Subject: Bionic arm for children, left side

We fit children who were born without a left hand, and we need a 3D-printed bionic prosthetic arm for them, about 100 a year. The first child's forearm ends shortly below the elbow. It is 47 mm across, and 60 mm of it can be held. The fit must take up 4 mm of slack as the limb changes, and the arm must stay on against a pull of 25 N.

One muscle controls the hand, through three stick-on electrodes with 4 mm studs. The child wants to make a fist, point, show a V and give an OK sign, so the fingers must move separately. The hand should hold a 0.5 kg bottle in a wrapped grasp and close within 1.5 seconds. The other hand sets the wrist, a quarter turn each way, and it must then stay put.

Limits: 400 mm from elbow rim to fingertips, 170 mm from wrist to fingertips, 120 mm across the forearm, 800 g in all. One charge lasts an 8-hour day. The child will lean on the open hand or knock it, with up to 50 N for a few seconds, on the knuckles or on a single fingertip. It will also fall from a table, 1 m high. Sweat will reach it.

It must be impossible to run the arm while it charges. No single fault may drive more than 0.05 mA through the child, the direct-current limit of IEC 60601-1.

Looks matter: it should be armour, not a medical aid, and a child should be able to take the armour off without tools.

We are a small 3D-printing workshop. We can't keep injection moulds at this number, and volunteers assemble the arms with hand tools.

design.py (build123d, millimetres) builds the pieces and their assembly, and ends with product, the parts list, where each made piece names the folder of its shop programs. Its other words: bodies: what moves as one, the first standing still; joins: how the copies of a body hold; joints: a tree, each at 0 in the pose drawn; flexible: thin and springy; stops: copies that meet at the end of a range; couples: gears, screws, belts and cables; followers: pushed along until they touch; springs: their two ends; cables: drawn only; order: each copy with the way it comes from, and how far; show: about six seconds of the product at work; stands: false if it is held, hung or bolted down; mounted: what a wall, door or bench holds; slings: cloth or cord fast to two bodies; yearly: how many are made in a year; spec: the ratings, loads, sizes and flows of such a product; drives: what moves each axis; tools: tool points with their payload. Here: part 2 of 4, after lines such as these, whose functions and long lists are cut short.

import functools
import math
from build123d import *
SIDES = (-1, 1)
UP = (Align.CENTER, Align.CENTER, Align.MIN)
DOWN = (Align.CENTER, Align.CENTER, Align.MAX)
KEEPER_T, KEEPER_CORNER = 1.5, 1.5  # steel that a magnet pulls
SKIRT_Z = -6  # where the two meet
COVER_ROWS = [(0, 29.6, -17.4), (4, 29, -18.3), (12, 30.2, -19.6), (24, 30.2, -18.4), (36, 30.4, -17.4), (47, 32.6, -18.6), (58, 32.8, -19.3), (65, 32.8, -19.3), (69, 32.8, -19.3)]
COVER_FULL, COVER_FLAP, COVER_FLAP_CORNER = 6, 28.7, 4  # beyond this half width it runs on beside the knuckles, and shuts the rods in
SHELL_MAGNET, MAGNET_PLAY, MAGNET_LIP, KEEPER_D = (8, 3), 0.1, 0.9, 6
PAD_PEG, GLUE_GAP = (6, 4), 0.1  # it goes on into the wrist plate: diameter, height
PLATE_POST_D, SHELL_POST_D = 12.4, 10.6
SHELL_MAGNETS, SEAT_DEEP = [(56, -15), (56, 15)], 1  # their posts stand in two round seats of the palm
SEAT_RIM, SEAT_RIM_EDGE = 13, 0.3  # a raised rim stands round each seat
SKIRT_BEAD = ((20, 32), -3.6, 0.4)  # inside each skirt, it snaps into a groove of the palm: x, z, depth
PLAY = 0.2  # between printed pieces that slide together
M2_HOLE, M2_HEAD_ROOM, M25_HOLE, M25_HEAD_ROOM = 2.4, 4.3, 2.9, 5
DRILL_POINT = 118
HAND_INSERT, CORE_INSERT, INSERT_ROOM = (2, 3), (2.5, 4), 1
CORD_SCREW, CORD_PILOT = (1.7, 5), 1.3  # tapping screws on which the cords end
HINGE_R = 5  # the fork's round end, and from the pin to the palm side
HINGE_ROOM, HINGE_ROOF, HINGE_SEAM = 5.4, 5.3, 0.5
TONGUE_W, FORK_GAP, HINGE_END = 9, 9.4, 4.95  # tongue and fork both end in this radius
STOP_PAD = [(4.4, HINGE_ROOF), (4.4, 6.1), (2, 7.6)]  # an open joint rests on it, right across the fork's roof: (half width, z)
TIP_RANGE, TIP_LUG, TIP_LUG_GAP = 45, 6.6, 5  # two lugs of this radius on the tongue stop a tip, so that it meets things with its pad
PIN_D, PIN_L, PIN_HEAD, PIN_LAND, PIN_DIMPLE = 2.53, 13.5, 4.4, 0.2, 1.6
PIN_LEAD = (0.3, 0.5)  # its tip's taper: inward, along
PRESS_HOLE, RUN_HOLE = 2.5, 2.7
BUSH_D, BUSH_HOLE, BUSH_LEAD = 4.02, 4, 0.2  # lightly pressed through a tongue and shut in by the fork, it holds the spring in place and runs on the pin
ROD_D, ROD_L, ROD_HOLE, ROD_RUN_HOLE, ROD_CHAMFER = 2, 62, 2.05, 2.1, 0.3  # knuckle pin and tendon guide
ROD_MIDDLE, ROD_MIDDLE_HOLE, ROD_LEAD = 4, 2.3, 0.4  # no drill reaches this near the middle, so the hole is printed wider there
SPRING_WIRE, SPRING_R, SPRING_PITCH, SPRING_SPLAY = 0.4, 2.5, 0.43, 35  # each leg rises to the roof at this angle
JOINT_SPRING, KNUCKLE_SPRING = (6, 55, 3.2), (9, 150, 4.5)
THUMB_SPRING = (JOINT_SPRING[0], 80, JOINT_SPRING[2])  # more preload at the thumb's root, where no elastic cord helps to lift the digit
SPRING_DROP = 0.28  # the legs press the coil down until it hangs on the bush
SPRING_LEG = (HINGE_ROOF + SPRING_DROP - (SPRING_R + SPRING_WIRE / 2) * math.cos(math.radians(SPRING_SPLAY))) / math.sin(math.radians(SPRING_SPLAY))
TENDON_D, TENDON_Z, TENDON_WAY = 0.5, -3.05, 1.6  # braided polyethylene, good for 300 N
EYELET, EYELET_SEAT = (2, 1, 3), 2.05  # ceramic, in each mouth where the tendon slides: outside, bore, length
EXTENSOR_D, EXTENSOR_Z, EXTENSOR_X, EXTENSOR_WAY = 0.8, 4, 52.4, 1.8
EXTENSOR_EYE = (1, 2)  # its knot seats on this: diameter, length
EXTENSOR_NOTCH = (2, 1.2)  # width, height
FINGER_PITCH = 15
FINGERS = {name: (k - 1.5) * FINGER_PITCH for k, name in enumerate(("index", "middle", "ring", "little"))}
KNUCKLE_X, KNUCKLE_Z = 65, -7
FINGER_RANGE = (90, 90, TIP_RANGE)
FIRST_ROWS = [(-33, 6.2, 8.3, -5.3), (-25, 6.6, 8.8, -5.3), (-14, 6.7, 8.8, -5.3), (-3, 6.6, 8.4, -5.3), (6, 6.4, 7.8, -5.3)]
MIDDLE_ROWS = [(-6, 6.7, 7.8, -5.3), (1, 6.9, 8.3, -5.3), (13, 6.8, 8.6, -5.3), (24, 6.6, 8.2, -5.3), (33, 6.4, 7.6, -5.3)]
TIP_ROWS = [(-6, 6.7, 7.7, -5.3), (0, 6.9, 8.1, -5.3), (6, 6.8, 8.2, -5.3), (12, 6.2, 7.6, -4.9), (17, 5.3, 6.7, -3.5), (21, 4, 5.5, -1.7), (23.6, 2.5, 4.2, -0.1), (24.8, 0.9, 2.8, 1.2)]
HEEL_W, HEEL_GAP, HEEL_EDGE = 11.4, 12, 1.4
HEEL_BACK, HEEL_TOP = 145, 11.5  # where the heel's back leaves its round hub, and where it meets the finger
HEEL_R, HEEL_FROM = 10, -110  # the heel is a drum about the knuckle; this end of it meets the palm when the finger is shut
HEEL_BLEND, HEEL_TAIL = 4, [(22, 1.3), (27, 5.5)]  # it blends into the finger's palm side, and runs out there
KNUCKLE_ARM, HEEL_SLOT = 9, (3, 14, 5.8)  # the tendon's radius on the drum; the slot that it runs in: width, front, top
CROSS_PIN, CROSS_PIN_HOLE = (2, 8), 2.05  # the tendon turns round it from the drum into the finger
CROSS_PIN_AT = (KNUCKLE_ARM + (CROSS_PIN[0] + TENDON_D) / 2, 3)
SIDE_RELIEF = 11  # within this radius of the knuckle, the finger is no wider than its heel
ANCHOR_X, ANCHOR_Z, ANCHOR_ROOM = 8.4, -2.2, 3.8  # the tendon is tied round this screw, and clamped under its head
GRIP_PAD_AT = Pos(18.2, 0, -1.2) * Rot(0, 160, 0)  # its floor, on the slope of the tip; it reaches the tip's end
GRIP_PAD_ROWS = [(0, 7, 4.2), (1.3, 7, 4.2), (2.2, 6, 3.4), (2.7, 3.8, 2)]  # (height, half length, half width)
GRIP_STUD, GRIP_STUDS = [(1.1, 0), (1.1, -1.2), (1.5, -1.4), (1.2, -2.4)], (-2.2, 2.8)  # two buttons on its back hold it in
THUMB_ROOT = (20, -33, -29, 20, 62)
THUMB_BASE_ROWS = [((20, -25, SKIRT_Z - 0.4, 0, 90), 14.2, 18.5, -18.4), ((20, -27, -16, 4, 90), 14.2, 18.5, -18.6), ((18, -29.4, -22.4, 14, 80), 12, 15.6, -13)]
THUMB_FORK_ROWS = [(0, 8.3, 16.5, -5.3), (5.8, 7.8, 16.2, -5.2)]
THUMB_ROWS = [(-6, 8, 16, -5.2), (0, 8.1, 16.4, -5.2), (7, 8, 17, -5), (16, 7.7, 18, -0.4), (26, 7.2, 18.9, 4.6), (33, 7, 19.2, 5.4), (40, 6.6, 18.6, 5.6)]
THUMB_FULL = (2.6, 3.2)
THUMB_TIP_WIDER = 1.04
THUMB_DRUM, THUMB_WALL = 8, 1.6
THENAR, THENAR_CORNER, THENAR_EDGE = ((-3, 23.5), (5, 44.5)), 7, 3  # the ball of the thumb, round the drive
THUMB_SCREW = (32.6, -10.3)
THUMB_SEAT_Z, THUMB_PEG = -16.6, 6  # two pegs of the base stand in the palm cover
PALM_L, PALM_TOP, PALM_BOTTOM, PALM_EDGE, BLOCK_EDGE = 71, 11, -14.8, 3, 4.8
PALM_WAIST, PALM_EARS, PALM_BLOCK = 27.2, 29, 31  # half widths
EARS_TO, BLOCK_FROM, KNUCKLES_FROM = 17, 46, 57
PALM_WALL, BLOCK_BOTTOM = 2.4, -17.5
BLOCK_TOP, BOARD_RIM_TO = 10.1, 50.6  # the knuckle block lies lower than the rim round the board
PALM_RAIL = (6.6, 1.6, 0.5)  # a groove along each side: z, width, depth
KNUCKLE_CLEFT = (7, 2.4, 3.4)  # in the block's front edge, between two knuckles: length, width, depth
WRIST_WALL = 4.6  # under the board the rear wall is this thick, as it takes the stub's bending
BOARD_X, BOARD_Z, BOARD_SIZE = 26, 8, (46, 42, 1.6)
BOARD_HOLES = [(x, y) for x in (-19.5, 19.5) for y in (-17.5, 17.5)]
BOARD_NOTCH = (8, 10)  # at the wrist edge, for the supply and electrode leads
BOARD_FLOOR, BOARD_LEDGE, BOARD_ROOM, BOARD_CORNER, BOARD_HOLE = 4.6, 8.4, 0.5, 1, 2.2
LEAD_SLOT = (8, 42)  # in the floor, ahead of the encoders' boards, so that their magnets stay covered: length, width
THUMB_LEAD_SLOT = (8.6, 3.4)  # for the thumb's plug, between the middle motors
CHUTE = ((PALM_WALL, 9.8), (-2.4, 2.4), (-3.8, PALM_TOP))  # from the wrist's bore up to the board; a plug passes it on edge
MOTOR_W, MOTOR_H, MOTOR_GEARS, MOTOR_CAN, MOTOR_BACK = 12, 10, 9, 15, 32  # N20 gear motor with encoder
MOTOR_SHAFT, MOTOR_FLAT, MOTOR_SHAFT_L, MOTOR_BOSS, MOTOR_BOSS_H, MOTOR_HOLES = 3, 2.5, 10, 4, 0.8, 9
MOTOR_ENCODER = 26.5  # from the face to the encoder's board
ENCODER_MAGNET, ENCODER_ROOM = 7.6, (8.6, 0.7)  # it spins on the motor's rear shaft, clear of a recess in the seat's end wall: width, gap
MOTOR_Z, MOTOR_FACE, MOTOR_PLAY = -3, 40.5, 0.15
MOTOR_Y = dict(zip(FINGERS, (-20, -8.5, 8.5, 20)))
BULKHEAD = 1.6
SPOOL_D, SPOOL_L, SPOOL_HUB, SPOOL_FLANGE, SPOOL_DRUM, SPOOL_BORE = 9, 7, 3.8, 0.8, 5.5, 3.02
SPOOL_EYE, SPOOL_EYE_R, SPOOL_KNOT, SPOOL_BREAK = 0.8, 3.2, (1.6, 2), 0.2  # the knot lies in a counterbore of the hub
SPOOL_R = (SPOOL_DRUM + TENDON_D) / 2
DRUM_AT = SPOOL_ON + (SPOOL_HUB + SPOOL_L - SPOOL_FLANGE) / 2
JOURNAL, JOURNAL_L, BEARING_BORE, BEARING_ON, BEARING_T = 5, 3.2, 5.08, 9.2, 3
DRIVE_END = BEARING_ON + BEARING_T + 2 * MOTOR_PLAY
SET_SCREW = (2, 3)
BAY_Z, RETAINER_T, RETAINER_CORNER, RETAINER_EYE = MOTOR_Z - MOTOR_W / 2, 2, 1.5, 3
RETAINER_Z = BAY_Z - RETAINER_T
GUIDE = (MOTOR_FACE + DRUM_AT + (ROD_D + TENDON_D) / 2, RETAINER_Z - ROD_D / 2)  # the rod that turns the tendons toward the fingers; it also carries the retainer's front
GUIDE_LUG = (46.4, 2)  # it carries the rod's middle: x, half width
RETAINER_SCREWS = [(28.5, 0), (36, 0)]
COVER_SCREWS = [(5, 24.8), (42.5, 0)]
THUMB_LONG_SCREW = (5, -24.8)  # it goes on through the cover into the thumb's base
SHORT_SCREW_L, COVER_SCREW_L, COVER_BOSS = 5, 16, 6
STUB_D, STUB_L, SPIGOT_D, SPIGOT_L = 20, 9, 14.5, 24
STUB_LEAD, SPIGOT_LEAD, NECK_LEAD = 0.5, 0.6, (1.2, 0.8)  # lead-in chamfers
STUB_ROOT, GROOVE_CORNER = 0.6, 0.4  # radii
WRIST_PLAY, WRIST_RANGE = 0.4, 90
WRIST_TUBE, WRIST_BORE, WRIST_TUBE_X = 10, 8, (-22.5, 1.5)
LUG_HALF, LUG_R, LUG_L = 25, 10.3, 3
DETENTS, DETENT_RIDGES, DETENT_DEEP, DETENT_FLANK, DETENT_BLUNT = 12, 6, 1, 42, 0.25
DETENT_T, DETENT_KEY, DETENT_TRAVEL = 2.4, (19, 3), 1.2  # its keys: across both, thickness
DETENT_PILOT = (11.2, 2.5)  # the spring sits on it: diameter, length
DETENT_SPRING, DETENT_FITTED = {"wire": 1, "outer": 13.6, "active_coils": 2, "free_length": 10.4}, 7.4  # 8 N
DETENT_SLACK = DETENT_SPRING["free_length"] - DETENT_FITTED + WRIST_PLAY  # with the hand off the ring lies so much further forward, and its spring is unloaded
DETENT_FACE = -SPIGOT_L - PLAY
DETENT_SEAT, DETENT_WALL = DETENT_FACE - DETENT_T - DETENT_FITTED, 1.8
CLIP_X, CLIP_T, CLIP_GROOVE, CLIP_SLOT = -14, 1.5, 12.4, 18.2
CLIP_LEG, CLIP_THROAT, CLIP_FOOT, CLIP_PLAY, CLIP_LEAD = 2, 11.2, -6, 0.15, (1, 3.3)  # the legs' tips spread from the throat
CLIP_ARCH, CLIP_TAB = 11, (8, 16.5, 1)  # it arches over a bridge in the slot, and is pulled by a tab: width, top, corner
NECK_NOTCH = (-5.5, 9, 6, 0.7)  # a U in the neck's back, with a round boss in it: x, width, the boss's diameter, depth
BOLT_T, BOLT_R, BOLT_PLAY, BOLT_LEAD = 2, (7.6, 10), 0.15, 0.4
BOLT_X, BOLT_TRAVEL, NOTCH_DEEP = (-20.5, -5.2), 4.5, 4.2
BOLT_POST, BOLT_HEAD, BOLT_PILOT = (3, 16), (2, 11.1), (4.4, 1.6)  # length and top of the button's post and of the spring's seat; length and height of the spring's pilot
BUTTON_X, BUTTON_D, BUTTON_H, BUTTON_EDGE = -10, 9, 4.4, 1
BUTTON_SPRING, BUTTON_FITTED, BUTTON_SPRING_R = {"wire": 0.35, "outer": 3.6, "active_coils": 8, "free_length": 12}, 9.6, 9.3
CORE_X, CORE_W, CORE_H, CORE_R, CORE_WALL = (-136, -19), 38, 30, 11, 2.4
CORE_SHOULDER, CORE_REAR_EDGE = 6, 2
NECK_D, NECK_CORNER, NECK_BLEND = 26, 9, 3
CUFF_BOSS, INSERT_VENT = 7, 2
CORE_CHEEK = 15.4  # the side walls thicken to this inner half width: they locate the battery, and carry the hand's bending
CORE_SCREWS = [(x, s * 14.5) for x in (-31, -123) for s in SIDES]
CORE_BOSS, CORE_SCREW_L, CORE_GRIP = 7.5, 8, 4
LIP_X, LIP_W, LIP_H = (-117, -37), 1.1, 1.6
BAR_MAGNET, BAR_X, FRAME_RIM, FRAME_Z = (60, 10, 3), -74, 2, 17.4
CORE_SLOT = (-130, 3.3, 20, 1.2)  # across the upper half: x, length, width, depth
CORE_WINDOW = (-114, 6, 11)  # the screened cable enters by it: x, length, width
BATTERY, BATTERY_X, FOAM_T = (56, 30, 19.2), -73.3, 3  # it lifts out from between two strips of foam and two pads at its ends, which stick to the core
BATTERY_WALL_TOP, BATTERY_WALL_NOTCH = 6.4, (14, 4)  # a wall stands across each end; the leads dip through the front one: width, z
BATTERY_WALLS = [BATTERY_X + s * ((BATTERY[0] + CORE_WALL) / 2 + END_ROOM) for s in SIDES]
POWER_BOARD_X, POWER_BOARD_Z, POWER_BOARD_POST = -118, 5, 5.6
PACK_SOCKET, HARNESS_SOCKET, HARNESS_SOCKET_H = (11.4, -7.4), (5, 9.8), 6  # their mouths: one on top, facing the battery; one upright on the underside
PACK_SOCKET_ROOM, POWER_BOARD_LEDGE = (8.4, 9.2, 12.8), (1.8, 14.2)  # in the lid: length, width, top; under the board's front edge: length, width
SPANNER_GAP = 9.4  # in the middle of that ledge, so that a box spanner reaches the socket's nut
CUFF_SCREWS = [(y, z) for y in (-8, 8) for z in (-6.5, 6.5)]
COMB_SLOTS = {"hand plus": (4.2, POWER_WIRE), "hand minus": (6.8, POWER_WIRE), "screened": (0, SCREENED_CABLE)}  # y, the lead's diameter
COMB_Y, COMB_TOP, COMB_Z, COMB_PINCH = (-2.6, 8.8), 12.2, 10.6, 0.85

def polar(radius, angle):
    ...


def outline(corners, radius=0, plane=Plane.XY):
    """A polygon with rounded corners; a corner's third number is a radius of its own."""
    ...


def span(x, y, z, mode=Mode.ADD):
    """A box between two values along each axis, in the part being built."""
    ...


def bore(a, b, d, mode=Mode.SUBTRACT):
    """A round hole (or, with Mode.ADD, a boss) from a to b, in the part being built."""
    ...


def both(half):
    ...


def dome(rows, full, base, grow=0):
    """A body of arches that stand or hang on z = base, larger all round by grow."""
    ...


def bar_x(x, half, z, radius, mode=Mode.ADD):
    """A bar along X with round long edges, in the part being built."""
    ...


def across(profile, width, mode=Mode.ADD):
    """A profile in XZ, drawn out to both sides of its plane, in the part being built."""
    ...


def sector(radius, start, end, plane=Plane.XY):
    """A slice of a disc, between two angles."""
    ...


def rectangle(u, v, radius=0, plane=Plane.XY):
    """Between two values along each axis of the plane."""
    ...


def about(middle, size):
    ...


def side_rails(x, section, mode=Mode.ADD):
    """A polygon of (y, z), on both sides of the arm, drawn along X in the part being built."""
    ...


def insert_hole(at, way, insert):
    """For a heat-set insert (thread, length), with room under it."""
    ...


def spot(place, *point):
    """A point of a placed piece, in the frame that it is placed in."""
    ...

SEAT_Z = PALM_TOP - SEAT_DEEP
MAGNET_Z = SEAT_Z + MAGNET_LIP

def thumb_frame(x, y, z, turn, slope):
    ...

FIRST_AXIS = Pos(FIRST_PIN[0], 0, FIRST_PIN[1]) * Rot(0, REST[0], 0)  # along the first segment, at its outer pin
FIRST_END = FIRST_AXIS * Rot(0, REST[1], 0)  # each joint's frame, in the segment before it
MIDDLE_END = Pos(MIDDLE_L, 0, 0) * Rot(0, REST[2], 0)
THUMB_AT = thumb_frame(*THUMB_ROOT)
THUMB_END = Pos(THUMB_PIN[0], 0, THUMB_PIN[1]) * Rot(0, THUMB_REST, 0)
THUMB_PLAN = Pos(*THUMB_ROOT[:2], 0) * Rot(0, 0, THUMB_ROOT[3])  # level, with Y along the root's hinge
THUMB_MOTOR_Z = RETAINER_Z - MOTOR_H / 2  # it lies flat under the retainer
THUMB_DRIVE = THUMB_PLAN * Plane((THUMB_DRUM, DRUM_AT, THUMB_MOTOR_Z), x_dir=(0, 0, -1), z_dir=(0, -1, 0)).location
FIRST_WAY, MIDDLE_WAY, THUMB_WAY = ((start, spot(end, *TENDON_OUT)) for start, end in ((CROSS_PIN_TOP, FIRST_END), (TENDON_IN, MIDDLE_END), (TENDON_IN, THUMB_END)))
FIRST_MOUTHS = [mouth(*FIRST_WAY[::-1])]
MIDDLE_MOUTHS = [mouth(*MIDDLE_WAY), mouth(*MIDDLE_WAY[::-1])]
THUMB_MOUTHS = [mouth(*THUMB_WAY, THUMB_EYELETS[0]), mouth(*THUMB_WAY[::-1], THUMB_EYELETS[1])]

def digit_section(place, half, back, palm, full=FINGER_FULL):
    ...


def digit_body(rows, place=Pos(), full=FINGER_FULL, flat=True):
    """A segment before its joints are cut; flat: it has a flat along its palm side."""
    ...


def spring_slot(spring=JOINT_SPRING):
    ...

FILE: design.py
@functools.cache
def tongue_waste():
    """What is cut from the end of a segment that lies toward -X, to leave its tongue and its stop."""
    with BuildPart() as waste:
        span((-HINGE_SEAM, 12), both(12), (-9, 22))
        span((-HINGE_ROOM, 0), both(12), (-9, 0))
        bore((0, -12, 0), (0, 12, 0), 2 * HINGE_ROOM, Mode.ADD)
        bore((0, -TONGUE_W / 2, 0), (0, TONGUE_W / 2, 0), 2 * HINGE_END)
        span((-HINGE_ROOM - 1, -HINGE_SEAM), both(TONGUE_W / 2), (0.1 - HINGE_END, HINGE_ROOM + 1), Mode.SUBTRACT)
        extrude(outline([*STOP_PAD, *((-y, z) for y, z in STOP_PAD[::-1])], plane=Plane.YZ), amount=1, dir=(-1, 0, 0), mode=Mode.SUBTRACT)
        spring_slot()
        bore((0, -12, 0), (0, 12, 0), BUSH_HOLE, Mode.ADD)
    return waste.part


@functools.cache
def fork_waste(side):
    """What is cut from the end of a segment that lies toward +X, to leave its fork; the pin's head is on that side."""
    sink = PIN_L / 2 - PIN_LAND - PIN_HEAD / 2  # where the head's cone would end on the axis
    wide = PIN_HEAD / 2 + PLAY
    with BuildPart() as waste:
        span((-12, 0), both(12), (-9, 22))
        bore((0, -12, 0), (0, 12, 0), 2 * HINGE_END)
        span((-12, HINGE_ROOM), both(FORK_GAP / 2), (-9, HINGE_ROOF))
        profile = [(0, -12), (PRESS_HOLE / 2, -12), (PRESS_HOLE / 2, sink + PRESS_HOLE / 2), (wide, sink + wide), (wide, 12), (0, 12)]
        revolve(outline([(r, side * y) for r, y in profile]), Axis.Y)
    return waste.part


@functools.cache
def tip_lugs():
    """One on each cheek of a tongue; its upper face lies level with the pin when the tip is shut."""
    with BuildPart() as lugs:
        foot = HINGE_R - 2 * PLAY
        across(outline([polar(BUSH_HOLE * 0.75, -TIP_RANGE), polar(TIP_LUG, -TIP_RANGE), polar(TIP_LUG, -TIP_RANGE - 4), (0, -foot), (0, -BUSH_HOLE * 0.75)], plane=Plane.XZ), TONGUE_W)
        span(both(TIP_LUG), both(TIP_LUG_GAP / 2), both(TIP_LUG), Mode.SUBTRACT)
    return lugs.part


def channel(way, mouths):
    """A tendon's straight way, with the seats of its eyelets, in the part being built."""
    bore(*way, TENDON_WAY)
    for place in mouths:
        bore(spot(place, 0, 0, -EYELET[0]), spot(place, 0, 0, EYELET[2]), EYELET_SEAT)


def heel_profile():
    """A hub and a drum about the knuckle; its back rises straight to the finger, and its front blends into the finger's palm side."""
    (tail, palm), (end, _) = HEEL_TAIL
    centre = Vector(math.sqrt((HEEL_R + HEEL_BLEND) ** 2 - (palm - HEEL_BLEND) ** 2), palm - HEEL_BLEND)
    blend = centre.normalized() * HEEL_R
    with BuildSketch(Plane.XZ) as profile:
        with BuildLine():
            CenterArc((0, 0), HINGE_R, HEEL_BACK, 360 + HEEL_FROM - HEEL_BACK)
            Line(polar(HINGE_R, HEEL_FROM), polar(HEEL_R, HEEL_FROM))
            RadiusArc(polar(HEEL_R, HEEL_FROM), blend, -HEEL_R)
            RadiusArc(blend, (centre.X, palm), HEEL_BLEND)
            Polyline((centre.X, palm), *HEEL_TAIL, (end, HEEL_TOP), (PALM_L - KNUCKLE_X, HEEL_TOP), polar(HINGE_R, HEEL_BACK))
        make_face()
        fillet(profile.vertices().sort_by_distance((tail, palm))[0], HEEL_BLEND)
    return profile.sketch


def make_first_segment():
    face = PALM_L - KNUCKLE_X  # it rests on the palm's front
    (slot_w, slot_front, slot_top), drum = HEEL_SLOT, KNUCKLE_ARM - TENDON_D / 2
    with BuildPart() as heel:
        across(heel_profile(), HEEL_W)
        fillet([e for e in heel.edges() if abs(e.center().Y) > HEEL_W / 2 - 0.1], HEEL_EDGE)
    with BuildSketch(Plane.XZ) as groove:  # the tendon's slot: round the drum, and up behind the cross pin
        add(rectangle((-HEEL_R, slot_front), (-HEEL_R - 1, 0)))
        add(rectangle((drum, slot_front), (0, slot_top)))
        Circle(drum, mode=Mode.SUBTRACT)
    with BuildPart() as segment:
        add(digit_body(FIRST_ROWS, FIRST_AXIS))
        split(bisect_by=Plane.YZ.offset(face))
        for side in SIDES:
            bore((0, side * (HEEL_W - PLAY) / 2, 0), (0, side * 12, 0), 2 * SIDE_RELIEF)
        add(heel.part)
        add(FIRST_END * tongue_waste(), mode=Mode.SUBTRACT)
        across(outline([(-HEEL_R, -HINGE_ROOF, 0), (HINGE_ROOM, -HINGE_ROOF, HINGE_R), (HINGE_ROOM, HINGE_ROOF, 0), (-HEEL_R, HINGE_ROOF, 0)], plane=Plane.XZ), KNUCKLE_SPRING[2], Mode.SUBTRACT)
        bore((0, -12, 0), (0, 12, 0), BUSH_HOLE)
        across(groove.sketch, slot_w, Mode.SUBTRACT)
        x, z = CROSS_PIN_AT
        bore((x, -CROSS_PIN[1] / 2, z), (x, 12, z), CROSS_PIN_HOLE)
        channel(FIRST_WAY, FIRST_MOUTHS)
        for start, end, d in ((-28 - EXTENSOR_WAY, -HINGE_ROOM - EXTENSOR_EYE[1], EXTENSOR_WAY), (-HINGE_ROOM - EXTENSOR_EYE[1], 1 - HINGE_ROOM, EXTENSOR_EYE[0])):
            bore(spot(FIRST_AXIS, start, 0, EXTENSOR_Z), spot(FIRST_AXIS, end, 0, EXTENSOR_Z), d)
        span((face - 1, face + 2.6), both(EXTENSOR_NOTCH[0] / 2), (HEEL_TOP - 1, 30), Mode.SUBTRACT)  # the extensor cord dips in here
    return segment.part


def make_middle_segment():
    with BuildPart() as segment:
        add(digit_body(MIDDLE_ROWS))
        add([fork_waste(-1), MIDDLE_END * tongue_waste()], mode=Mode.SUBTRACT)
        add(MIDDLE_END * tip_lugs())
        channel(MIDDLE_WAY, MIDDLE_MOUTHS)
    return segment.part


def pad_body(grow):
    """The grip pad's foot and buttons, larger all round by grow."""
    (_, long, wide), (high, *_) = GRIP_PAD_ROWS[:2]
    with BuildPart() as body:
        extrude(Face(Wire(Edge.make_ellipse(long + grow, wide + grow))), amount=high + 40 * grow, dir=(0, 0, 1))
        for x in GRIP_STUDS:
            stud = outline([(0, 0), *((r + grow, z) for r, z in GRIP_STUD), (0, GRIP_STUD[-1][1])], plane=Plane.XZ.shift_origin((x, 0, 0)))
            revolve(stud, Axis((x, 0, 0), (0, 0, 1)))
    return body.part


def make_grip_pad():
    with BuildPart() as pad:
        add(pad_body(0))
        loft([Plane.XY.offset(z) * Face(Wire(Edge.make_ellipse(a, b))) for z, a, b in GRIP_PAD_ROWS[1:]])
    return pad.part


def tip(wider, side):
    long, wide = GRIP_PAD_ROWS[0][1:]
    with BuildPart() as segment:
        add(digit_body([(x, half * wider, back, palm) for x, half, back, palm in TIP_ROWS]))
        add([fork_waste(side), GRIP_PAD_AT * pad_body(0.05)], mode=Mode.SUBTRACT)
        with Locations(GRIP_PAD_AT * Pos(-long / 2, 0, 0)):  # toward the end, the pad is the tip's whole palm side
            Box(2 * long, 4 * wide, HINGE_R, align=UP, mode=Mode.SUBTRACT)
        for s in SIDES:  # room for the lugs, whose roof is the stop
            extrude(sector(TIP_LUG + 1.5 * PLAY, -90, 0, Plane.XZ.offset(s * FORK_GAP / 2)), amount=-s * ((FORK_GAP - TIP_LUG_GAP) / 2 + PLAY), dir=Plane.XZ.z_dir, mode=Mode.SUBTRACT)
        bore((ANCHOR_X, 0, ANCHOR_Z), (ANCHOR_X, 0, -9), ANCHOR_ROOM)
        bore((ANCHOR_X, 0, ANCHOR_Z), (ANCHOR_X, 0, ANCHOR_Z + CORD_SCREW[1] + 1), CORD_PILOT)
        bore((0, 0, TENDON_Z), (ANCHOR_X, 0, TENDON_Z), TENDON_WAY)
    return segment.part


def make_fingertip():
    return tip(1, -1)


def make_thumb_tip():
    return tip(THUMB_TIP_WIDER, 1)


def make_thumb_middle():
    with BuildPart() as segment:
        add(digit_body(THUMB_ROWS, full=THUMB_FULL, flat=False))
        add([Rot(0, 0, 180) * tongue_waste(), THUMB_END * tongue_waste()], mode=Mode.SUBTRACT)
        add(THUMB_END * tip_lugs())
        channel(THUMB_WAY, THUMB_MOUTHS)
    return segment.part


@functools.cache
def motor_seat(wide, high):
    """The room of a motor, its spool and its bearing block, in the drive's frame; it is open toward +X. The gearbox's corners stand against the can's cradle."""
    half, deep, past = wide / 2 + MOTOR_PLAY, high / 2, high / 2 + 1
    can = (-MOTOR_GEARS - MOTOR_CAN, -MOTOR_GEARS - MOTOR_PLAY)
    with BuildPart() as room:
        bore((0, 0, can[0]), (0, 0, can[1]), MOTOR_W + 2 * MOTOR_PLAY, Mode.ADD)
        span((-deep - MOTOR_PLAY, past), both(half), (-MOTOR_BACK, 0), Mode.INTERSECT)
        span((0, past), both(half), can)
        for z in ((can[1], 0), (BEARING_ON, DRIVE_END)):
            span((-deep, past), both(half), z)
        span((-deep - MOTOR_PLAY, past), both(half), (-MOTOR_BACK - PLAY, can[0]))
        for d, z in ((MOTOR_BOSS + 2 * MOTOR_PLAY, (0, BULKHEAD)), (SPOOL_D + 3 * PLAY, (BULKHEAD, BEARING_ON))):
            bore((0, 0, z[0]), (0, 0, z[1]), d, Mode.ADD)
            span((0, past), both(d / 2), z)
        d, z = ENCODER_ROOM[0], (-MOTOR_BACK - ENCODER_ROOM[1], -MOTOR_BACK)  # the magnet's recess runs out through the wall's rim
        bore((0, 0, z[0]), (0, 0, z[1]), d, Mode.ADD)
        span((0, high), both(d / 2), z)
    return room.part


def thumb_housing(grow, z):
    """The plan of the walls round the thumb's drive, at that height, larger all round by grow."""
    along = (DRUM_AT - DRIVE_END - grow, DRUM_AT + MOTOR_BACK + PLAY + grow)
    return rectangle(about(THUMB_DRUM, MOTOR_W + 2 * (MOTOR_PLAY + grow)), along, max(grow, 0), Plane(THUMB_PLAN * Pos(0, 0, z)))


def make_thumb_base():
    sections = [digit_section(thumb_frame(*frame), *sizes, THUMB_FULL) for frame, *sizes in THUMB_BASE_ROWS]
    sections += [digit_section(THUMB_AT * Pos(x, 0, 0), *sizes, THUMB_FULL) for x, *sizes in THUMB_FORK_ROWS]
    floor = THUMB_MOTOR_Z - MOTOR_H / 2 - MOTOR_PLAY - THUMB_WALL
    with BuildPart() as ball:
        extrude(rectangle(*THENAR, THENAR_CORNER, Plane(THUMB_PLAN * Pos(0, 0, floor))), amount=PALM_BOTTOM - floor)
        fillet(ball.edges().group_by(Axis.Z)[0], THENAR_EDGE)
    with BuildPart() as housing:
        extrude(thumb_housing(THUMB_WALL, floor), amount=RETAINER_Z - floor)
        fillet(housing.edges().group_by(Axis.Z)[0], THUMB_WALL - PLAY)
    with BuildPart() as base:
        loft(sections)
        add(THUMB_AT * Rot(0, 0, 180) * fork_waste(-1), mode=Mode.SUBTRACT)
        add(ball.part)
        add(dome(COVER_ROWS, COVER_FULL, SKIRT_Z, PLAY), mode=Mode.SUBTRACT)
        add(housing.part)
        for x, y in (THUMB_LONG_SCREW, THUMB_SCREW):
            bore((x, y, THUMB_SEAT_Z), (x, y, floor + 1), THUMB_PEG, Mode.ADD)
            insert_hole((x, y, THUMB_SEAT_Z), (0, 0, -1), HAND_INSERT)
        add(THUMB_DRIVE * Rot(0, 0, 180) * motor_seat(MOTOR_W, MOTOR_H), mode=Mode.SUBTRACT)
        extrude(thumb_housing(0, RETAINER_Z), amount=-RETAINER_Z, mode=Mode.SUBTRACT)  # for the retainer's tab
        x = THUMB_DRUM - SPOOL_R + TENDON_D
        bore(spot(THUMB_PLAN, x, 0, THUMB_MOTOR_Z), spot(THUMB_PLAN, x, 0, THUMB_ROOT[2] + HINGE_R - 2), RETAINER_EYE)  # the tendon drops straight to the thumb
    return base.part


def make_hinge_pin():
    """Its head lies toward +Z."""
    r, head, top = PIN_D / 2, PIN_HEAD / 2, PIN_L / 2
    with BuildPart() as pin:
        revolve(outline([(0, -top), (r - PIN_LEAD[0], -top), (r, PIN_LEAD[1] - top), (r, top - PIN_LAND - head + r), (head, top - PIN_LAND), (head, top), (PIN_DIMPLE / 2, top), (0, top - PIN_DIMPLE / 2)], plane=Plane.XZ))
    return pin.part


def make_bush(long, hole):
    r, inner, end, lead = BUSH_D / 2, hole / 2, long / 2, BUSH_LEAD
    with BuildPart() as bush:
        revolve(outline([(inner, -end), (r, -end), (r, end - lead), (r - lead, end), (inner + lead, end), (inner, end - lead)], plane=Plane.XZ))
    return bush.part


def make_hinge_bush():
    return make_bush(TONGUE_W, RUN_HOLE)


def make_knuckle_bush():
    return make_bush(HEEL_W, ROD_RUN_HOLE)


def make_rod():
    with BuildPart() as rod:
        Cylinder(ROD_D / 2, ROD_L)
        chamfer(rod.edges().filter_by(GeomType.CIRCLE), ROD_CHAMFER)
    return rod.part


@functools.cache
def spring_path(spring):
    """The wire's centre line in a hinge's frame: in along one leg, round the bush, out along the other."""
    high = SPRING_PITCH * (spring[0] - SPRING_SPLAY / 180)
    start = polar(1, 90 - SPRING_SPLAY)
    coil = Plane((0, -high / 2, -SPRING_DROP), x_dir=(start[0], 0, start[1]), z_dir=(0, 1, 0)) * Edge.make_helix(SPRING_PITCH, high, SPRING_R)
    enter, leave = (Vector(way.X, 0, way.Z).normalized() * SPRING_LEG for way in (coil % 0, coil % 1))  # the legs stand square to the pin
    return Wire([Edge.make_line(coil @ 0 - enter, coil @ 0), coil, Edge.make_line(coil @ 1, coil @ 1 + leave)])


def torsion_spring(sizes):
    path = spring_path(sizes)
    with BuildPart() as spring:
        with BuildSketch(Plane(path @ 0, z_dir=path % 0)):
            Circle(SPRING_WIRE / 2)
        sweep(path=path)
    return spring.part


def make_return_spring():
    return torsion_spring(JOINT_SPRING)


def make_knuckle_spring():
    return torsion_spring(KNUCKLE_SPRING)


def make_thumb_spring():
    return torsion_spring(THUMB_SPRING)


# ---- Palm

MOTORS = {name: Pos(MOTOR_FACE, y, MOTOR_Z) * Rot(0, 90, 0) for name, y in MOTOR_Y.items()} | {"thumb": THUMB_DRIVE}  # a tendon leaves its spool toward +X
DRUM_X, FINGER_ENCODER = MOTOR_FACE + DRUM_AT, MOTOR_FACE - MOTOR_ENCODER
THUMB_ENCODER_X = spot(THUMB_DRIVE, 0, 0, -MOTOR_ENCODER).X
SPOOL_SIDES = {name: 1 if FINGERS[name] > y else -1 for name, y in MOTOR_Y.items()} | {"thumb": -1}  # on which the tendon leaves each
TENDON_Y = {name: y + SPOOL_SIDES[name] * SPOOL_R for name, y in MOTOR_Y.items()}
BAY_X, BAY_HALF = (MOTOR_FACE - MOTOR_BACK - PLAY, MOTOR_FACE + DRIVE_END), MOTOR_Y["little"] + MOTOR_H / 2 + MOTOR_PLAY
COVER_SEAT = RETAINER_Z - HAND_INSERT[1] - 0.5 + COVER_SCREW_L  # heads of the cover's screws
THUMB_LONG_SEAT = THUMB_SEAT_Z - HAND_INSERT[1] + COVER_SCREW_L


def detent_ridges(count, blunt):
    """Wedges that run out from the wrist's axis and point toward +X; sharp, they are the grooves of the spigot's end."""
    apex, spread = DETENT_DEEP - SPIGOT_L, 1 / math.tan(math.radians(DETENT_FLANK))
    foot = apex - DETENT_FACE
    section = [(DETENT_FACE, -foot * spread), (apex - blunt, -blunt * spread), (apex - blunt, blunt * spread), (DETENT_FACE, foot * spread)]
    wedge = outline(list(dict.fromkeys(section)), plane=Plane.XY.offset(WRIST_BORE / 2 - 0.5))
    return [Rot(360 * k / count, 0, 0) * Solid.extrude(wedge.face(), (0, 0, (SPIGOT_D - WRIST_BORE) / 2 + 1)) for k in range(count)]


def wrist_stub():
    """With the clip's groove, the detent's grooves and the lock's notches."""
    r, s, floor = STUB_D / 2, SPIGOT_D / 2, CLIP_GROOVE / 2
    rear, front = about(CLIP_X, CLIP_T + 2 * PLAY)
    groove = [(front, s), (front, floor, GROOVE_CORNER), (rear, floor, GROOVE_CORNER), (rear, s)]
    with BuildPart() as notch:
        span((-STUB_L - 1, NOTCH_DEEP - STUB_L), both(BOLT_T / 2 + BOLT_PLAY), (-STUB_D, PLAY - BOLT_R[0]))
    with BuildPart() as stub:
        revolve(outline([(0, 0), (0, r), (STUB_LEAD - STUB_L, r), (-STUB_L, r - STUB_LEAD), (-STUB_L, s), *groove, (SPIGOT_LEAD - SPIGOT_L, s), (-SPIGOT_L, s - SPIGOT_LEAD), (-SPIGOT_L, 0)]), Axis.X)
        for wedge in detent_ridges(DETENTS, 0):
            add(wedge, mode=Mode.SUBTRACT)
        add([Rot(angle, 0, 0) * notch.part for angle in range(-WRIST_RANGE, WRIST_RANGE + 1, 360 // DETENTS)], mode=Mode.SUBTRACT)
    return stub.part


def round_wrist(corners, middle, half):
    """A section of (x, radius), turned about X by half to each side of an angle; 0 is +Y, 90 is +Z."""
    return Rot(middle - half, 0, 0) * Solid.revolve(outline(corners).face(), 2 * half, Axis.X)

def knuckle_socket():
    """The room in which a heel swings, about its pin."""
    room, top = HINGE_ROOM - HINGE_R, HEEL_TOP + 0.7
    with BuildSketch(Plane.XZ) as profile:
        Circle(HINGE_ROOM)
        add(sector(HEEL_R + room, HEEL_FROM - FINGER_RANGE[0], 0))
        add(outline([(0, 0), (HEEL_R, 0), (HEEL_R, top), (PALM_L - KNUCKLE_X, top), polar(HINGE_ROOM, HEEL_BACK)]))
        add(rectangle((KNUCKLES_FROM - KNUCKLE_X, HEEL_R), (-HEEL_R - 2, 0)))
    with BuildPart() as socket:
        across(profile.sketch, HEEL_GAP)
        spring_slot(KNUCKLE_SPRING)
        with Locations(Pos(0, -HEEL_GAP / 2, 0) * Rot(90, 0, 0)):  # leads the rod into the next wall
            Cone(ROD_HOLE / 2 + ROD_LEAD, ROD_HOLE / 2 - PLAY, ROD_LEAD + PLAY, align=UP)
    return socket.part


def make_palm_chassis():
    pocket = (BOARD_SIZE[0] + 2 * BOARD_ROOM, BOARD_SIZE[1] + 2 * BOARD_ROOM, BOARD_CORNER + BOARD_ROOM)
    with BuildPart() as block:  # the knuckles
        across(outline([(BLOCK_FROM, PALM_BOTTOM, 0), (KNUCKLES_FROM, PALM_BOTTOM, 0), (KNUCKLES_FROM, BLOCK_BOTTOM, 0), (PALM_L, BLOCK_BOTTOM, HINGE_R), (PALM_L, BLOCK_TOP, 2), (BLOCK_FROM, BLOCK_TOP, 0)], plane=Plane.XZ), 2 * PALM_BLOCK)
        bar_x((BLOCK_FROM, PALM_L), PALM_BLOCK, (BLOCK_BOTTOM, BLOCK_TOP), BLOCK_EDGE, Mode.INTERSECT)
    stub, wall, floor, swing = STUB_D / 2, NECK_D / 2 + PLAY, LUG_L + PLAY, WRIST_RANGE + LUG_HALF
    lug_groove = round_wrist([(0, stub), (floor, stub, STUB_ROOT), (floor, wall), (0, wall)], -90, swing)
    root = round_wrist([(-1, stub), (0, stub, STUB_ROOT), (0, stub + STUB_ROOT + PLAY), (1, stub - 1)], 90, 180 - swing)
    with BuildPart() as chassis:
        bar_x((0, BOARD_RIM_TO), PALM_WAIST, (PALM_BOTTOM, PALM_TOP), PALM_EDGE)
        # Sides: a groove along each, and one for the back shell's bead
        z, wide, deep = PALM_RAIL
        side_rails((EARS_TO, BLOCK_FROM), [(PALM_WAIST + deep, z - wide), (PALM_WAIST - deep, z - wide / 4), (PALM_WAIST - deep, z + wide / 4), (PALM_WAIST + deep, z + wide)], Mode.SUBTRACT)
        (rear, front), z, deep = SKIRT_BEAD
        side_rails((rear - 1, front + 1), [(PALM_WAIST - deep - PLAY, z), (PALM_WAIST + deep, z - 2 * deep - PLAY), (PALM_WAIST + deep, z + 2 * deep + PLAY)], Mode.SUBTRACT)
        bar_x((0, EARS_TO), PALM_EARS, (SKIRT_Z + PLAY, PALM_TOP), PALM_EDGE)
        add([block.part, wrist_stub()])
        add(root)
        long, wide, deep = KNUCKLE_CLEFT
        for y in (-FINGER_PITCH, 0, FINGER_PITCH):
            across(outline([(PALM_L - long, BLOCK_TOP), (PALM_L, BLOCK_TOP - deep), (PALM_L, BLOCK_TOP)], plane=Plane.XZ.offset(y)), wide, Mode.SUBTRACT)
        # Back: the board's pocket, the slots for the motor leads, and the back shell's seats
        with BuildSketch(Plane.XY.offset(BOARD_FLOOR)):
            with Locations((BOARD_X, 0)):
                RectangleRounded(*pocket)
                with Locations(*BOARD_HOLES):
                    Rectangle(BOARD_LEDGE, BOARD_LEDGE, mode=Mode.SUBTRACT)
        extrude(amount=BOARD_Z - BOARD_FLOOR, mode=Mode.SUBTRACT)
        span((0, WRIST_WALL), both(BOARD_SIZE[1] / 2), (BOARD_FLOOR, BOARD_Z))
        with BuildSketch(Plane.XY.offset(BOARD_Z)):
            with Locations((BOARD_X, 0)):
                RectangleRounded(*pocket)
        extrude(amount=PALM_TOP - BOARD_Z, mode=Mode.SUBTRACT)
        rear = FINGER_ENCODER - 0.5
        extrude(rectangle((rear, rear + LEAD_SLOT[0]), both(LEAD_SLOT[1] / 2), 2, Plane.XY.offset(BOARD_FLOOR)), amount=MOTOR_Z + MOTOR_W / 2 - 1 - BOARD_FLOOR, mode=Mode.SUBTRACT)
        span(about(THUMB_ENCODER_X, THUMB_LEAD_SLOT[0]), both(THUMB_LEAD_SLOT[1] / 2), (BAY_Z, BOARD_FLOOR), Mode.SUBTRACT)
        for x, y in BOARD_HOLES:
            insert_hole((BOARD_X + x, y, BOARD_Z), (0, 0, -1), HAND_INSERT)
        for x, y in SHELL_MAGNETS:
            with BuildPart() as rim:
                bore((x, y, SEAT_Z - KEEPER_T), (x, y, PALM_TOP), SEAT_RIM, Mode.ADD)
                chamfer(rim.edges().sort_by(Axis.Z)[-1], SEAT_RIM_EDGE)
            bore((x, y, SEAT_Z), (x, y, PALM_TOP), SHELL_POST_D + 2 * PLAY)
            bore((x, y, MAGNET_Z - KEEPER_T), (x, y, SEAT_Z), KEEPER_D + PLAY)
        # Palm side: the motors' bay, with room for the thumb's drive
        span(BAY_X, both(BAY_HALF), (PALM_BOTTOM, BAY_Z), Mode.SUBTRACT)
        extrude(thumb_housing(THUMB_WALL + PLAY, PALM_BOTTOM), amount=BAY_Z - PALM_BOTTOM, mode=Mode.SUBTRACT)
        span((GUIDE_LUG[0], BAY_X[1]), both(GUIDE_LUG[1]), (PALM_BOTTOM, BAY_Z))
        add([MOTORS[finger] * motor_seat(MOTOR_H, MOTOR_W) for finger in FINGERS], mode=Mode.SUBTRACT)
        for x, y in RETAINER_SCREWS:
            insert_hole((x, y, BAY_Z), (0, 0, 1), HAND_INSERT)
        for (x, y), seat in [*((at, COVER_SEAT) for at in COVER_SCREWS), (THUMB_LONG_SCREW, THUMB_LONG_SEAT)]:
            bore((x, y, PALM_BOTTOM), (x, y, RETAINER_Z), COVER_BOSS + 2 * PLAY)
            if x < BAY_X[0]:  # a rear boss's pocket opens into the bay
                span((x, BAY_X[0]), about(y, COVER_BOSS + 2 * PLAY), (PALM_BOTTOM, RETAINER_Z), Mode.SUBTRACT)
            bore((x, y, RETAINER_Z), (x, y, seat), M2_HOLE)
            bore((x, y, seat), (x, y, PALM_TOP), M2_HEAD_ROOM)
        # Knuckles
        socket = knuckle_socket()
        for finger, y in FINGERS.items():
            add(Pos(KNUCKLE_X, y, KNUCKLE_Z) * socket, mode=Mode.SUBTRACT)
            span((BAY_X[1], KNUCKLE_X), about((y + TENDON_Y[finger]) / 2, RETAINER_EYE + 1), (PALM_BOTTOM, GUIDE[1]), Mode.SUBTRACT)
            bore((EXTENSOR_X, y, BLOCK_TOP), (EXTENSOR_X, y, BLOCK_TOP - CORD_SCREW[1] - 1), CORD_PILOT)
        for x, z in ((KNUCKLE_X, KNUCKLE_Z), GUIDE):
            for half, d in ((PALM_BLOCK, ROD_HOLE), (ROD_MIDDLE, ROD_MIDDLE_HOLE)):
                bore((x, -half, z), (x, half, z), d)
        # Wrist: the leads' way, the tube's seat, and the groove of the neck's lug
        bore((-SPIGOT_L, 0, 0), (CHUTE[0][0] + 2, 0, 0), WRIST_BORE)
        span(*CHUTE, Mode.SUBTRACT)
        seat, end = WRIST_TUBE / 2 + GLUE_GAP, WRIST_TUBE_X[1]
        revolve(outline([(-SPIGOT_L, 0), (-SPIGOT_L, seat), (end, seat), (end + seat / math.tan(math.radians(DRILL_POINT / 2)), 0)]), Axis.X, mode=Mode.SUBTRACT)
        add(lug_groove, mode=Mode.SUBTRACT)
    return chassis.part


def make_motor_retainer():
    """It holds the four finger drives up and, with a tab, the thumb's down; the tendons pass through it."""
    x, half = (BAY_X[0] + 2 * PLAY, BAY_X[1] - 2 * PLAY), BAY_HALF - 2 * PLAY
    with BuildPart() as plate:
        with BuildSketch():
            add(rectangle(x, both(half), RETAINER_CORNER))
            add(THUMB_PLAN * rectangle(about(THUMB_DRUM, MOTOR_W - PLAY), (DRUM_AT - DRIVE_END + PLAY, MOTOR_BACK / 2), RETAINER_CORNER))
            add(rectangle((GUIDE_LUG[0] - 2 * PLAY, PALM_L), both(GUIDE_LUG[1] + 2 * PLAY), RETAINER_CORNER / 3), mode=Mode.SUBTRACT)
            with Locations(*[(DRUM_X, TENDON_Y[finger] + SPOOL_SIDES[finger] * RETAINER_EYE) for finger in ("index", "little")]):
                SlotCenterToCenter(2 * RETAINER_EYE, RETAINER_EYE, rotation=90, mode=Mode.SUBTRACT)
        extrude(amount=RETAINER_T)
        for d, places in ((M2_HOLE, [*RETAINER_SCREWS, COVER_SCREWS[1]]), (RETAINER_EYE, [(DRUM_X, TENDON_Y[finger]) for finger in ("middle", "ring")]), (THUMB_LEAD_SLOT[0], [(THUMB_ENCODER_X, 0)])):
            with Locations(*places):
                Hole(d / 2)
    return plate.part


def make_palm_cover():
    floor, front = PALM_BOTTOM - PLAY, COVER_ROWS[-1][0]
    with BuildPart() as knuckles:  # the room of the knuckle block
        bar_x((BLOCK_FROM - PLAY, PALM_L), PALM_BLOCK + PLAY, (BLOCK_BOTTOM - PLAY, PALM_TOP), BLOCK_EDGE + PLAY)
        span((0, KNUCKLES_FROM - PLAY), both(40), (2 * floor, floor), Mode.SUBTRACT)
        span((KNUCKLES_FROM - PLAY, PALM_L), both(COVER_FLAP), (2 * floor, 0))
    with BuildPart() as cover:
        add(dome(COVER_ROWS, COVER_FULL, SKIRT_Z))
        across(outline([(-1, 0, 0), (front - PLAY, 0, 0), (front - PLAY, BLOCK_BOTTOM - 2, 2 * COVER_FLAP_CORNER), (KNUCKLES_FROM, 2 * floor, 0), (-1, 2 * floor, 0)], plane=Plane.XZ), 80, Mode.INTERSECT)
        bar_x((-1, BLOCK_FROM), PALM_WAIST + PLAY, (floor, PALM_TOP), PALM_EDGE, Mode.SUBTRACT)
        add(knuckles.part, mode=Mode.SUBTRACT)
        extrude(thumb_housing(THUMB_WALL + PLAY, 0), amount=2 * floor, mode=Mode.SUBTRACT)
        for y in FINGERS.values():  # the tendons dip here
            span((BAY_X[1], KNUCKLES_FROM), about(y, HEEL_GAP / 2), (floor - 2 * TENDON_D, floor), Mode.SUBTRACT)
        for x, y in [*COVER_SCREWS, THUMB_LONG_SCREW]:
            bore((x, y, floor - 0.5), (x, y, RETAINER_Z), COVER_BOSS, Mode.ADD)
        for x, y in COVER_SCREWS:
            insert_hole((x, y, RETAINER_Z), (0, 0, -1), (HAND_INSERT[0], HAND_INSERT[1] + 0.5))
        for x, y in (THUMB_LONG_SCREW, THUMB_SCREW):
            bore((x, y, THUMB_SEAT_Z), (x, y, THUMB_SEAT_Z - 5), THUMB_PEG + 2 * PLAY)
            bore((x, y, THUMB_SEAT_Z), (x, y, RETAINER_Z), M2_HOLE)
    return cover.part


def make_spool():
    r, drum, journal, hole, b = SPOOL_D / 2, SPOOL_DRUM / 2, JOURNAL / 2, SPOOL_BORE / 2, SPOOL_BREAK
    flange, end = SPOOL_L - SPOOL_FLANGE, SPOOL_L + JOURNAL_L
    with BuildPart() as spool:
        revolve(outline([(hole, b), (hole + b, 0), (r - b, 0), (r, b), (r, SPOOL_HUB), (drum, SPOOL_HUB), (drum, flange), (r, flange), (r, SPOOL_L),
                         (journal, SPOOL_L), (journal, end - b), (journal - b, end), (hole, end)], plane=Plane.XZ))
        bore((0, 0, SPOOL_HUB / 2), (0, r, SPOOL_HUB / 2), SET_SCREW[0])
        for d, deep in ((SPOOL_EYE, SPOOL_HUB), SPOOL_KNOT):
            bore((0, -SPOOL_EYE_R, 0), (0, -SPOOL_EYE_R, deep), d)
    return spool.part


def make_bearing_block():
    with BuildPart() as block:
        with BuildSketch():
            RectangleRounded(MOTOR_W, MOTOR_H, RETAINER_CORNER / 3)
            Circle(BEARING_BORE / 2, mode=Mode.SUBTRACT)
        extrude(amount=BEARING_T)
    return block.part


def board_outline():
    (long, wide, _), (deep, notch) = BOARD_SIZE, BOARD_NOTCH
    x, y = long / 2, wide / 2
    return [(x, -y), (x, y), (-x, y), (-x, notch / 2), (deep - x, notch / 2), (deep - x, -notch / 2), (-x, -notch / 2), (-x, -y)]


def make_control_board():
    with BuildPart() as board:
        extrude(outline(board_outline(), BOARD_CORNER), amount=BOARD_SIZE[2], dir=(0, 0, 1))
        with Locations(*BOARD_HOLES):
            Hole(BOARD_HOLE / 2)
    return board.part


# ---- Wrist, core and cuff


def make_wrist_tube():
    with BuildPart() as tube:
        Cylinder(WRIST_TUBE / 2, WRIST_TUBE_X[1] - WRIST_TUBE_X[0], align=UP)
        Hole(WRIST_BORE / 2)
    return tube.part


def make_lock_bolt():
    """Flat: X along the arm, Y out from the wrist's axis."""
    (rear, nose), (inner, outer), (post_rear, post_front) = BOLT_X, BOLT_R, about(BUTTON_X, BOLT_POST[0])
    (low, high), tail, head = about(BUTTON_SPRING_R, BOLT_PILOT[1]), rear - BOLT_PILOT[0], rear + BOLT_HEAD[0]
    with BuildPart() as bolt:
        extrude(outline([(rear, inner), (nose, inner, BOLT_LEAD), (nose, outer, BOLT_LEAD), (post_front, outer), (post_front, BOLT_POST[1], BOLT_LEAD), (post_rear, BOLT_POST[1], BOLT_LEAD), (post_rear, outer),
                         (head, outer), (head, BOLT_HEAD[1]), (rear, BOLT_HEAD[1]), (rear, high), (tail, high, BOLT_LEAD), (tail, low, BOLT_LEAD), (rear, low)]), amount=BOLT_T, dir=(0, 0, 1))
    return bolt.part


BUTTON_Z = NECK_D / 2 + PLAY


def make_wrist_button():
    with BuildPart() as button:
        Cylinder(BUTTON_D / 2, BUTTON_H, align=UP)
        fillet(button.edges().sort_by(Axis.Z)[-1], BUTTON_EDGE)
        Box(BOLT_POST[0] + 2 * GLUE_GAP, BOLT_T + 2 * GLUE_GAP, BOLT_POST[1] - BUTTON_Z, align=UP, mode=Mode.SUBTRACT)
    return button.part


def coil_spring(sizes, fitted):
    with BuildPart() as spring:
        with BuildSketch():
            Circle(sizes["outer"] / 2)
            Circle(sizes["outer"] / 2 - sizes["wire"], mode=Mode.SUBTRACT)
        extrude(amount=fitted)
    return spring.part


def make_button_spring():
    return coil_spring(BUTTON_SPRING, BUTTON_FITTED)


def make_detent_spring():
    return coil_spring(DETENT_SPRING, DETENT_FITTED)


def make_detent_ring():
    x = (DETENT_FACE - DETENT_T, DETENT_FACE)
    with BuildPart() as ring:
        span(x, both(SPIGOT_D), both(SPIGOT_D))
        add(detent_ridges(DETENT_RIDGES, DETENT_BLUNT))
        bore((x[0], 0, 0), (0, 0, 0), SPIGOT_D, Mode.INTERSECT)
        span(x, both(DETENT_KEY[0] / 2), both(DETENT_KEY[1] / 2))
        bore((x[0] - DETENT_PILOT[1], 0, 0), (x[0], 0, 0), DETENT_PILOT[0], Mode.ADD)
        bore((DETENT_SEAT, 0, 0), (0, 0, 0), WRIST_BORE)
        chamfer(ring.edges().group_by(Axis.X)[0], BOLT_LEAD)
    return ring.part


def make_wrist_clip():
    """A staple whose legs snap past both sides of the stub's groove."""
    eye, throat, (spread, lead) = CLIP_GROOVE / 2 + CLIP_PLAY, CLIP_THROAT / 2, CLIP_LEAD
    leg, (tab, top, corner) = eye + CLIP_LEG, CLIP_TAB
    with BuildSketch() as room:
        Circle(CLIP_ARCH)
        Rectangle(2 * eye, CLIP_ARCH, align=(Align.CENTER, Align.MIN), mode=Mode.INTERSECT)
        Circle(eye)
        add(outline([(-throat - spread, CLIP_FOOT), (throat + spread, CLIP_FOOT), (throat, -lead), (throat, 0), (-throat, 0), (-throat, -lead)]))
    with BuildPart() as clip:
        with BuildSketch():
            Circle(NECK_D / 2)
            add(outline([(-tab / 2, 0, 0), (tab / 2, 0, 0), (tab / 2, top), (-tab / 2, top)], corner))
            add(outline([(-leg, CLIP_FOOT), (leg, CLIP_FOOT), (leg, top), (-leg, top)]), mode=Mode.INTERSECT)
            add(room.sketch, mode=Mode.SUBTRACT)
        extrude(amount=CLIP_T)
    return clip.part


@functools.cache
def core_half():
    """What both halves share, on the side of +Z."""
    (rear, front), inner = CORE_X, CORE_H / 2 - CORE_WALL
    boss = CORE_INSERT[1] + INSERT_ROOM + 1.2
    with BuildPart() as half:
        bar_x(CORE_X, CORE_W / 2, both(CORE_H / 2), CORE_R)
        fillet(half.edges().group_by(Axis.X)[-1], CORE_SHOULDER)
        fillet(half.edges().group_by(Axis.X)[0], CORE_REAR_EDGE)
        bar_x((front - CORE_SHOULDER, -WRIST_PLAY), NECK_D / 2, both(NECK_D / 2), NECK_CORNER)
        flare = [(NECK_BLEND - dx, NECK_BLEND - dy) for dy, dx in (polar(NECK_BLEND, a) for a in (0, 30, 60))] + [(-CORE_SHOULDER, NECK_BLEND)]
        loft([rectangle(both(NECK_D / 2 + more), both(NECK_D / 2), NECK_CORNER, Plane.YZ.offset(front + dx)) for dx, more in flare], ruled=True)
        with Locations((BAR_X, 0, inner)):
            Box(BAR_MAGNET[0] + 2 * FRAME_RIM, BAR_MAGNET[1] + 2 * FRAME_RIM, FRAME_Z - inner, align=UP)
        with BuildPart(mode=Mode.SUBTRACT):
            bar_x((rear + CORE_WALL, DETENT_SEAT - DETENT_WALL), CORE_W / 2 - CORE_WALL, both(inner), CORE_R - CORE_WALL)
            for s in SIDES:
                span((BATTERY_WALLS[0], front), (s * CORE_CHEEK, s * CORE_W), both(CORE_H), Mode.SUBTRACT)
            for x, y in CORE_SCREWS:
                bore((x, y, -inner), (x, y, inner), CORE_BOSS)
            for y, z in CUFF_SCREWS:
                span((rear, rear + boss), (y - CUFF_BOSS / 2, y + CUFF_BOSS / 2), (math.copysign(abs(z) - CUFF_BOSS / 2, z), math.copysign(inner, z)), Mode.SUBTRACT)
        r, s = (STUB_D + WRIST_PLAY) / 2, (SPIGOT_D + WRIST_PLAY) / 2
        step = -STUB_L - WRIST_PLAY
        revolve(outline([(0, 0), (0, r + NECK_LEAD[1]), (-NECK_LEAD[0], r), (step, r), (step, s + SPIGOT_LEAD), (step - SPIGOT_LEAD, s), (DETENT_SEAT, s), (DETENT_SEAT, 0)]), Axis.X, mode=Mode.SUBTRACT)
        bore((DETENT_SEAT, 0, 0), (DETENT_SEAT - DETENT_WALL, 0, 0), WRIST_BORE + 1)
        span((DETENT_FACE - DETENT_T - DETENT_TRAVEL, DETENT_FACE + DETENT_SLACK), both(DETENT_KEY[0] / 2 + PLAY), both((DETENT_KEY[1] + PLAY) / 2), Mode.SUBTRACT)  # the ring's keys
        split(bisect_by=Plane.XY)
        with Locations((BAR_X, 0, FRAME_Z)):
            Box(BAR_MAGNET[0] + 2 * MAGNET_PLAY, BAR_MAGNET[1] + 2 * MAGNET_PLAY, BAR_MAGNET[2], align=DOWN, mode=Mode.SUBTRACT)
        for y, z in CUFF_SCREWS:
            if z > 0:
                insert_hole((rear, y, z), (1, 0, 0), CORE_INSERT)
    return half.part


def make_upper_core():
    wall = CORE_W / 2 - CORE_WALL
    with BuildPart() as core:
        add(core_half())
        for x, y in CORE_SCREWS:
            bore((x, y, 0), (x, y, CORE_GRIP), M25_HOLE)
            bore((x, y, CORE_GRIP), (x, y, CORE_H), M25_HEAD_ROOM)
        span((LIP_X[0] - PLAY, LIP_X[1] + PLAY), both(wall + LIP_W + PLAY / 2), (0, LIP_H + PLAY), Mode.SUBTRACT)
        x, wide, boss, deep = NECK_NOTCH
        with BuildSketch(Plane.XY.offset(NECK_D / 2)):
            SlotCenterToCenter(-2 * x, wide)
            with Locations((x, 0)):
                Circle(boss / 2, mode=Mode.SUBTRACT)
        extrude(amount=-deep, mode=Mode.SUBTRACT)
        with BuildSketch(Plane.YZ.offset(CLIP_X), mode=Mode.PRIVATE) as bridge:  # it is left standing in the clip's slot, and carries the neck's bending
            Circle(CLIP_ARCH - PLAY)
            Rectangle(CLIP_THROAT - 2 * PLAY, NECK_D, mode=Mode.INTERSECT)
        with BuildSketch(Plane.YZ.offset(CLIP_X)):
            Rectangle(CLIP_SLOT, 2 * NECK_D)
            add(bridge.sketch_local, mode=Mode.SUBTRACT)
        extrude(amount=(CLIP_T + PLAY) / 2, both=True, mode=Mode.SUBTRACT)
        x, long, wide, deep = CORE_SLOT
        span(about(x, long), both(wide / 2), (CORE_H / 2 - deep, CORE_H), Mode.SUBTRACT)
        x, long, wide = CORE_WINDOW
        span((x - long / 2, x + long / 2), both(wide / 2), (0, CORE_H), Mode.SUBTRACT)
        (x, y), (long, wide, top) = PACK_SOCKET, PACK_SOCKET_ROOM
        span((POWER_BOARD_X + x - long, BATTERY_WALLS[0] + CORE_WALL / 2), about(y, wide), (0, top), Mode.SUBTRACT)
    return core.part


def battery_walls():
    """In the lower half; they reach on into the upper one, and the leads pass over them."""
    inner, wall, radius = CORE_H / 2 - CORE_WALL, CORE_W / 2 - CORE_WALL, CORE_R - CORE_WALL
    with BuildPart() as walls:
        for middle in BATTERY_WALLS:
            x = about(middle, CORE_WALL)
            bar_x(x, wall + LIP_W, both(inner + LIP_W), radius + LIP_W)
            span(x, both(CORE_W), (-CORE_H, 0), Mode.SUBTRACT)
            span(x, both(CORE_CHEEK - PLAY), (-BATTERY_WALL_TOP, 0))
        span((BATTERY_X, 0), both(BATTERY_WALL_NOTCH[0] / 2), (-CORE_H, -BATTERY_WALL_NOTCH[1]), Mode.SUBTRACT)
        x = about(BATTERY_WALLS[0], CORE_WALL)
        long, wide = POWER_BOARD_LEDGE
        across(outline([(x[0], -POWER_BOARD_Z), (x[0] - long, -POWER_BOARD_Z), (x[0] - long, 1 - POWER_BOARD_Z), (x[0], 1 + long - POWER_BOARD_Z)], plane=Plane.XZ), wide)
        span((x[0] - long, x[0]), both(SPANNER_GAP / 2), (-POWER_BOARD_Z, 0), Mode.SUBTRACT)
        span(x, [-y for y in COMB_Y], (-COMB_TOP, 0))
        for y, d in COMB_SLOTS.values():
            span(x, about(-y, COMB_PINCH * d), (-COMB_TOP, d / 2 - COMB_Z), Mode.SUBTRACT)
    return walls.part
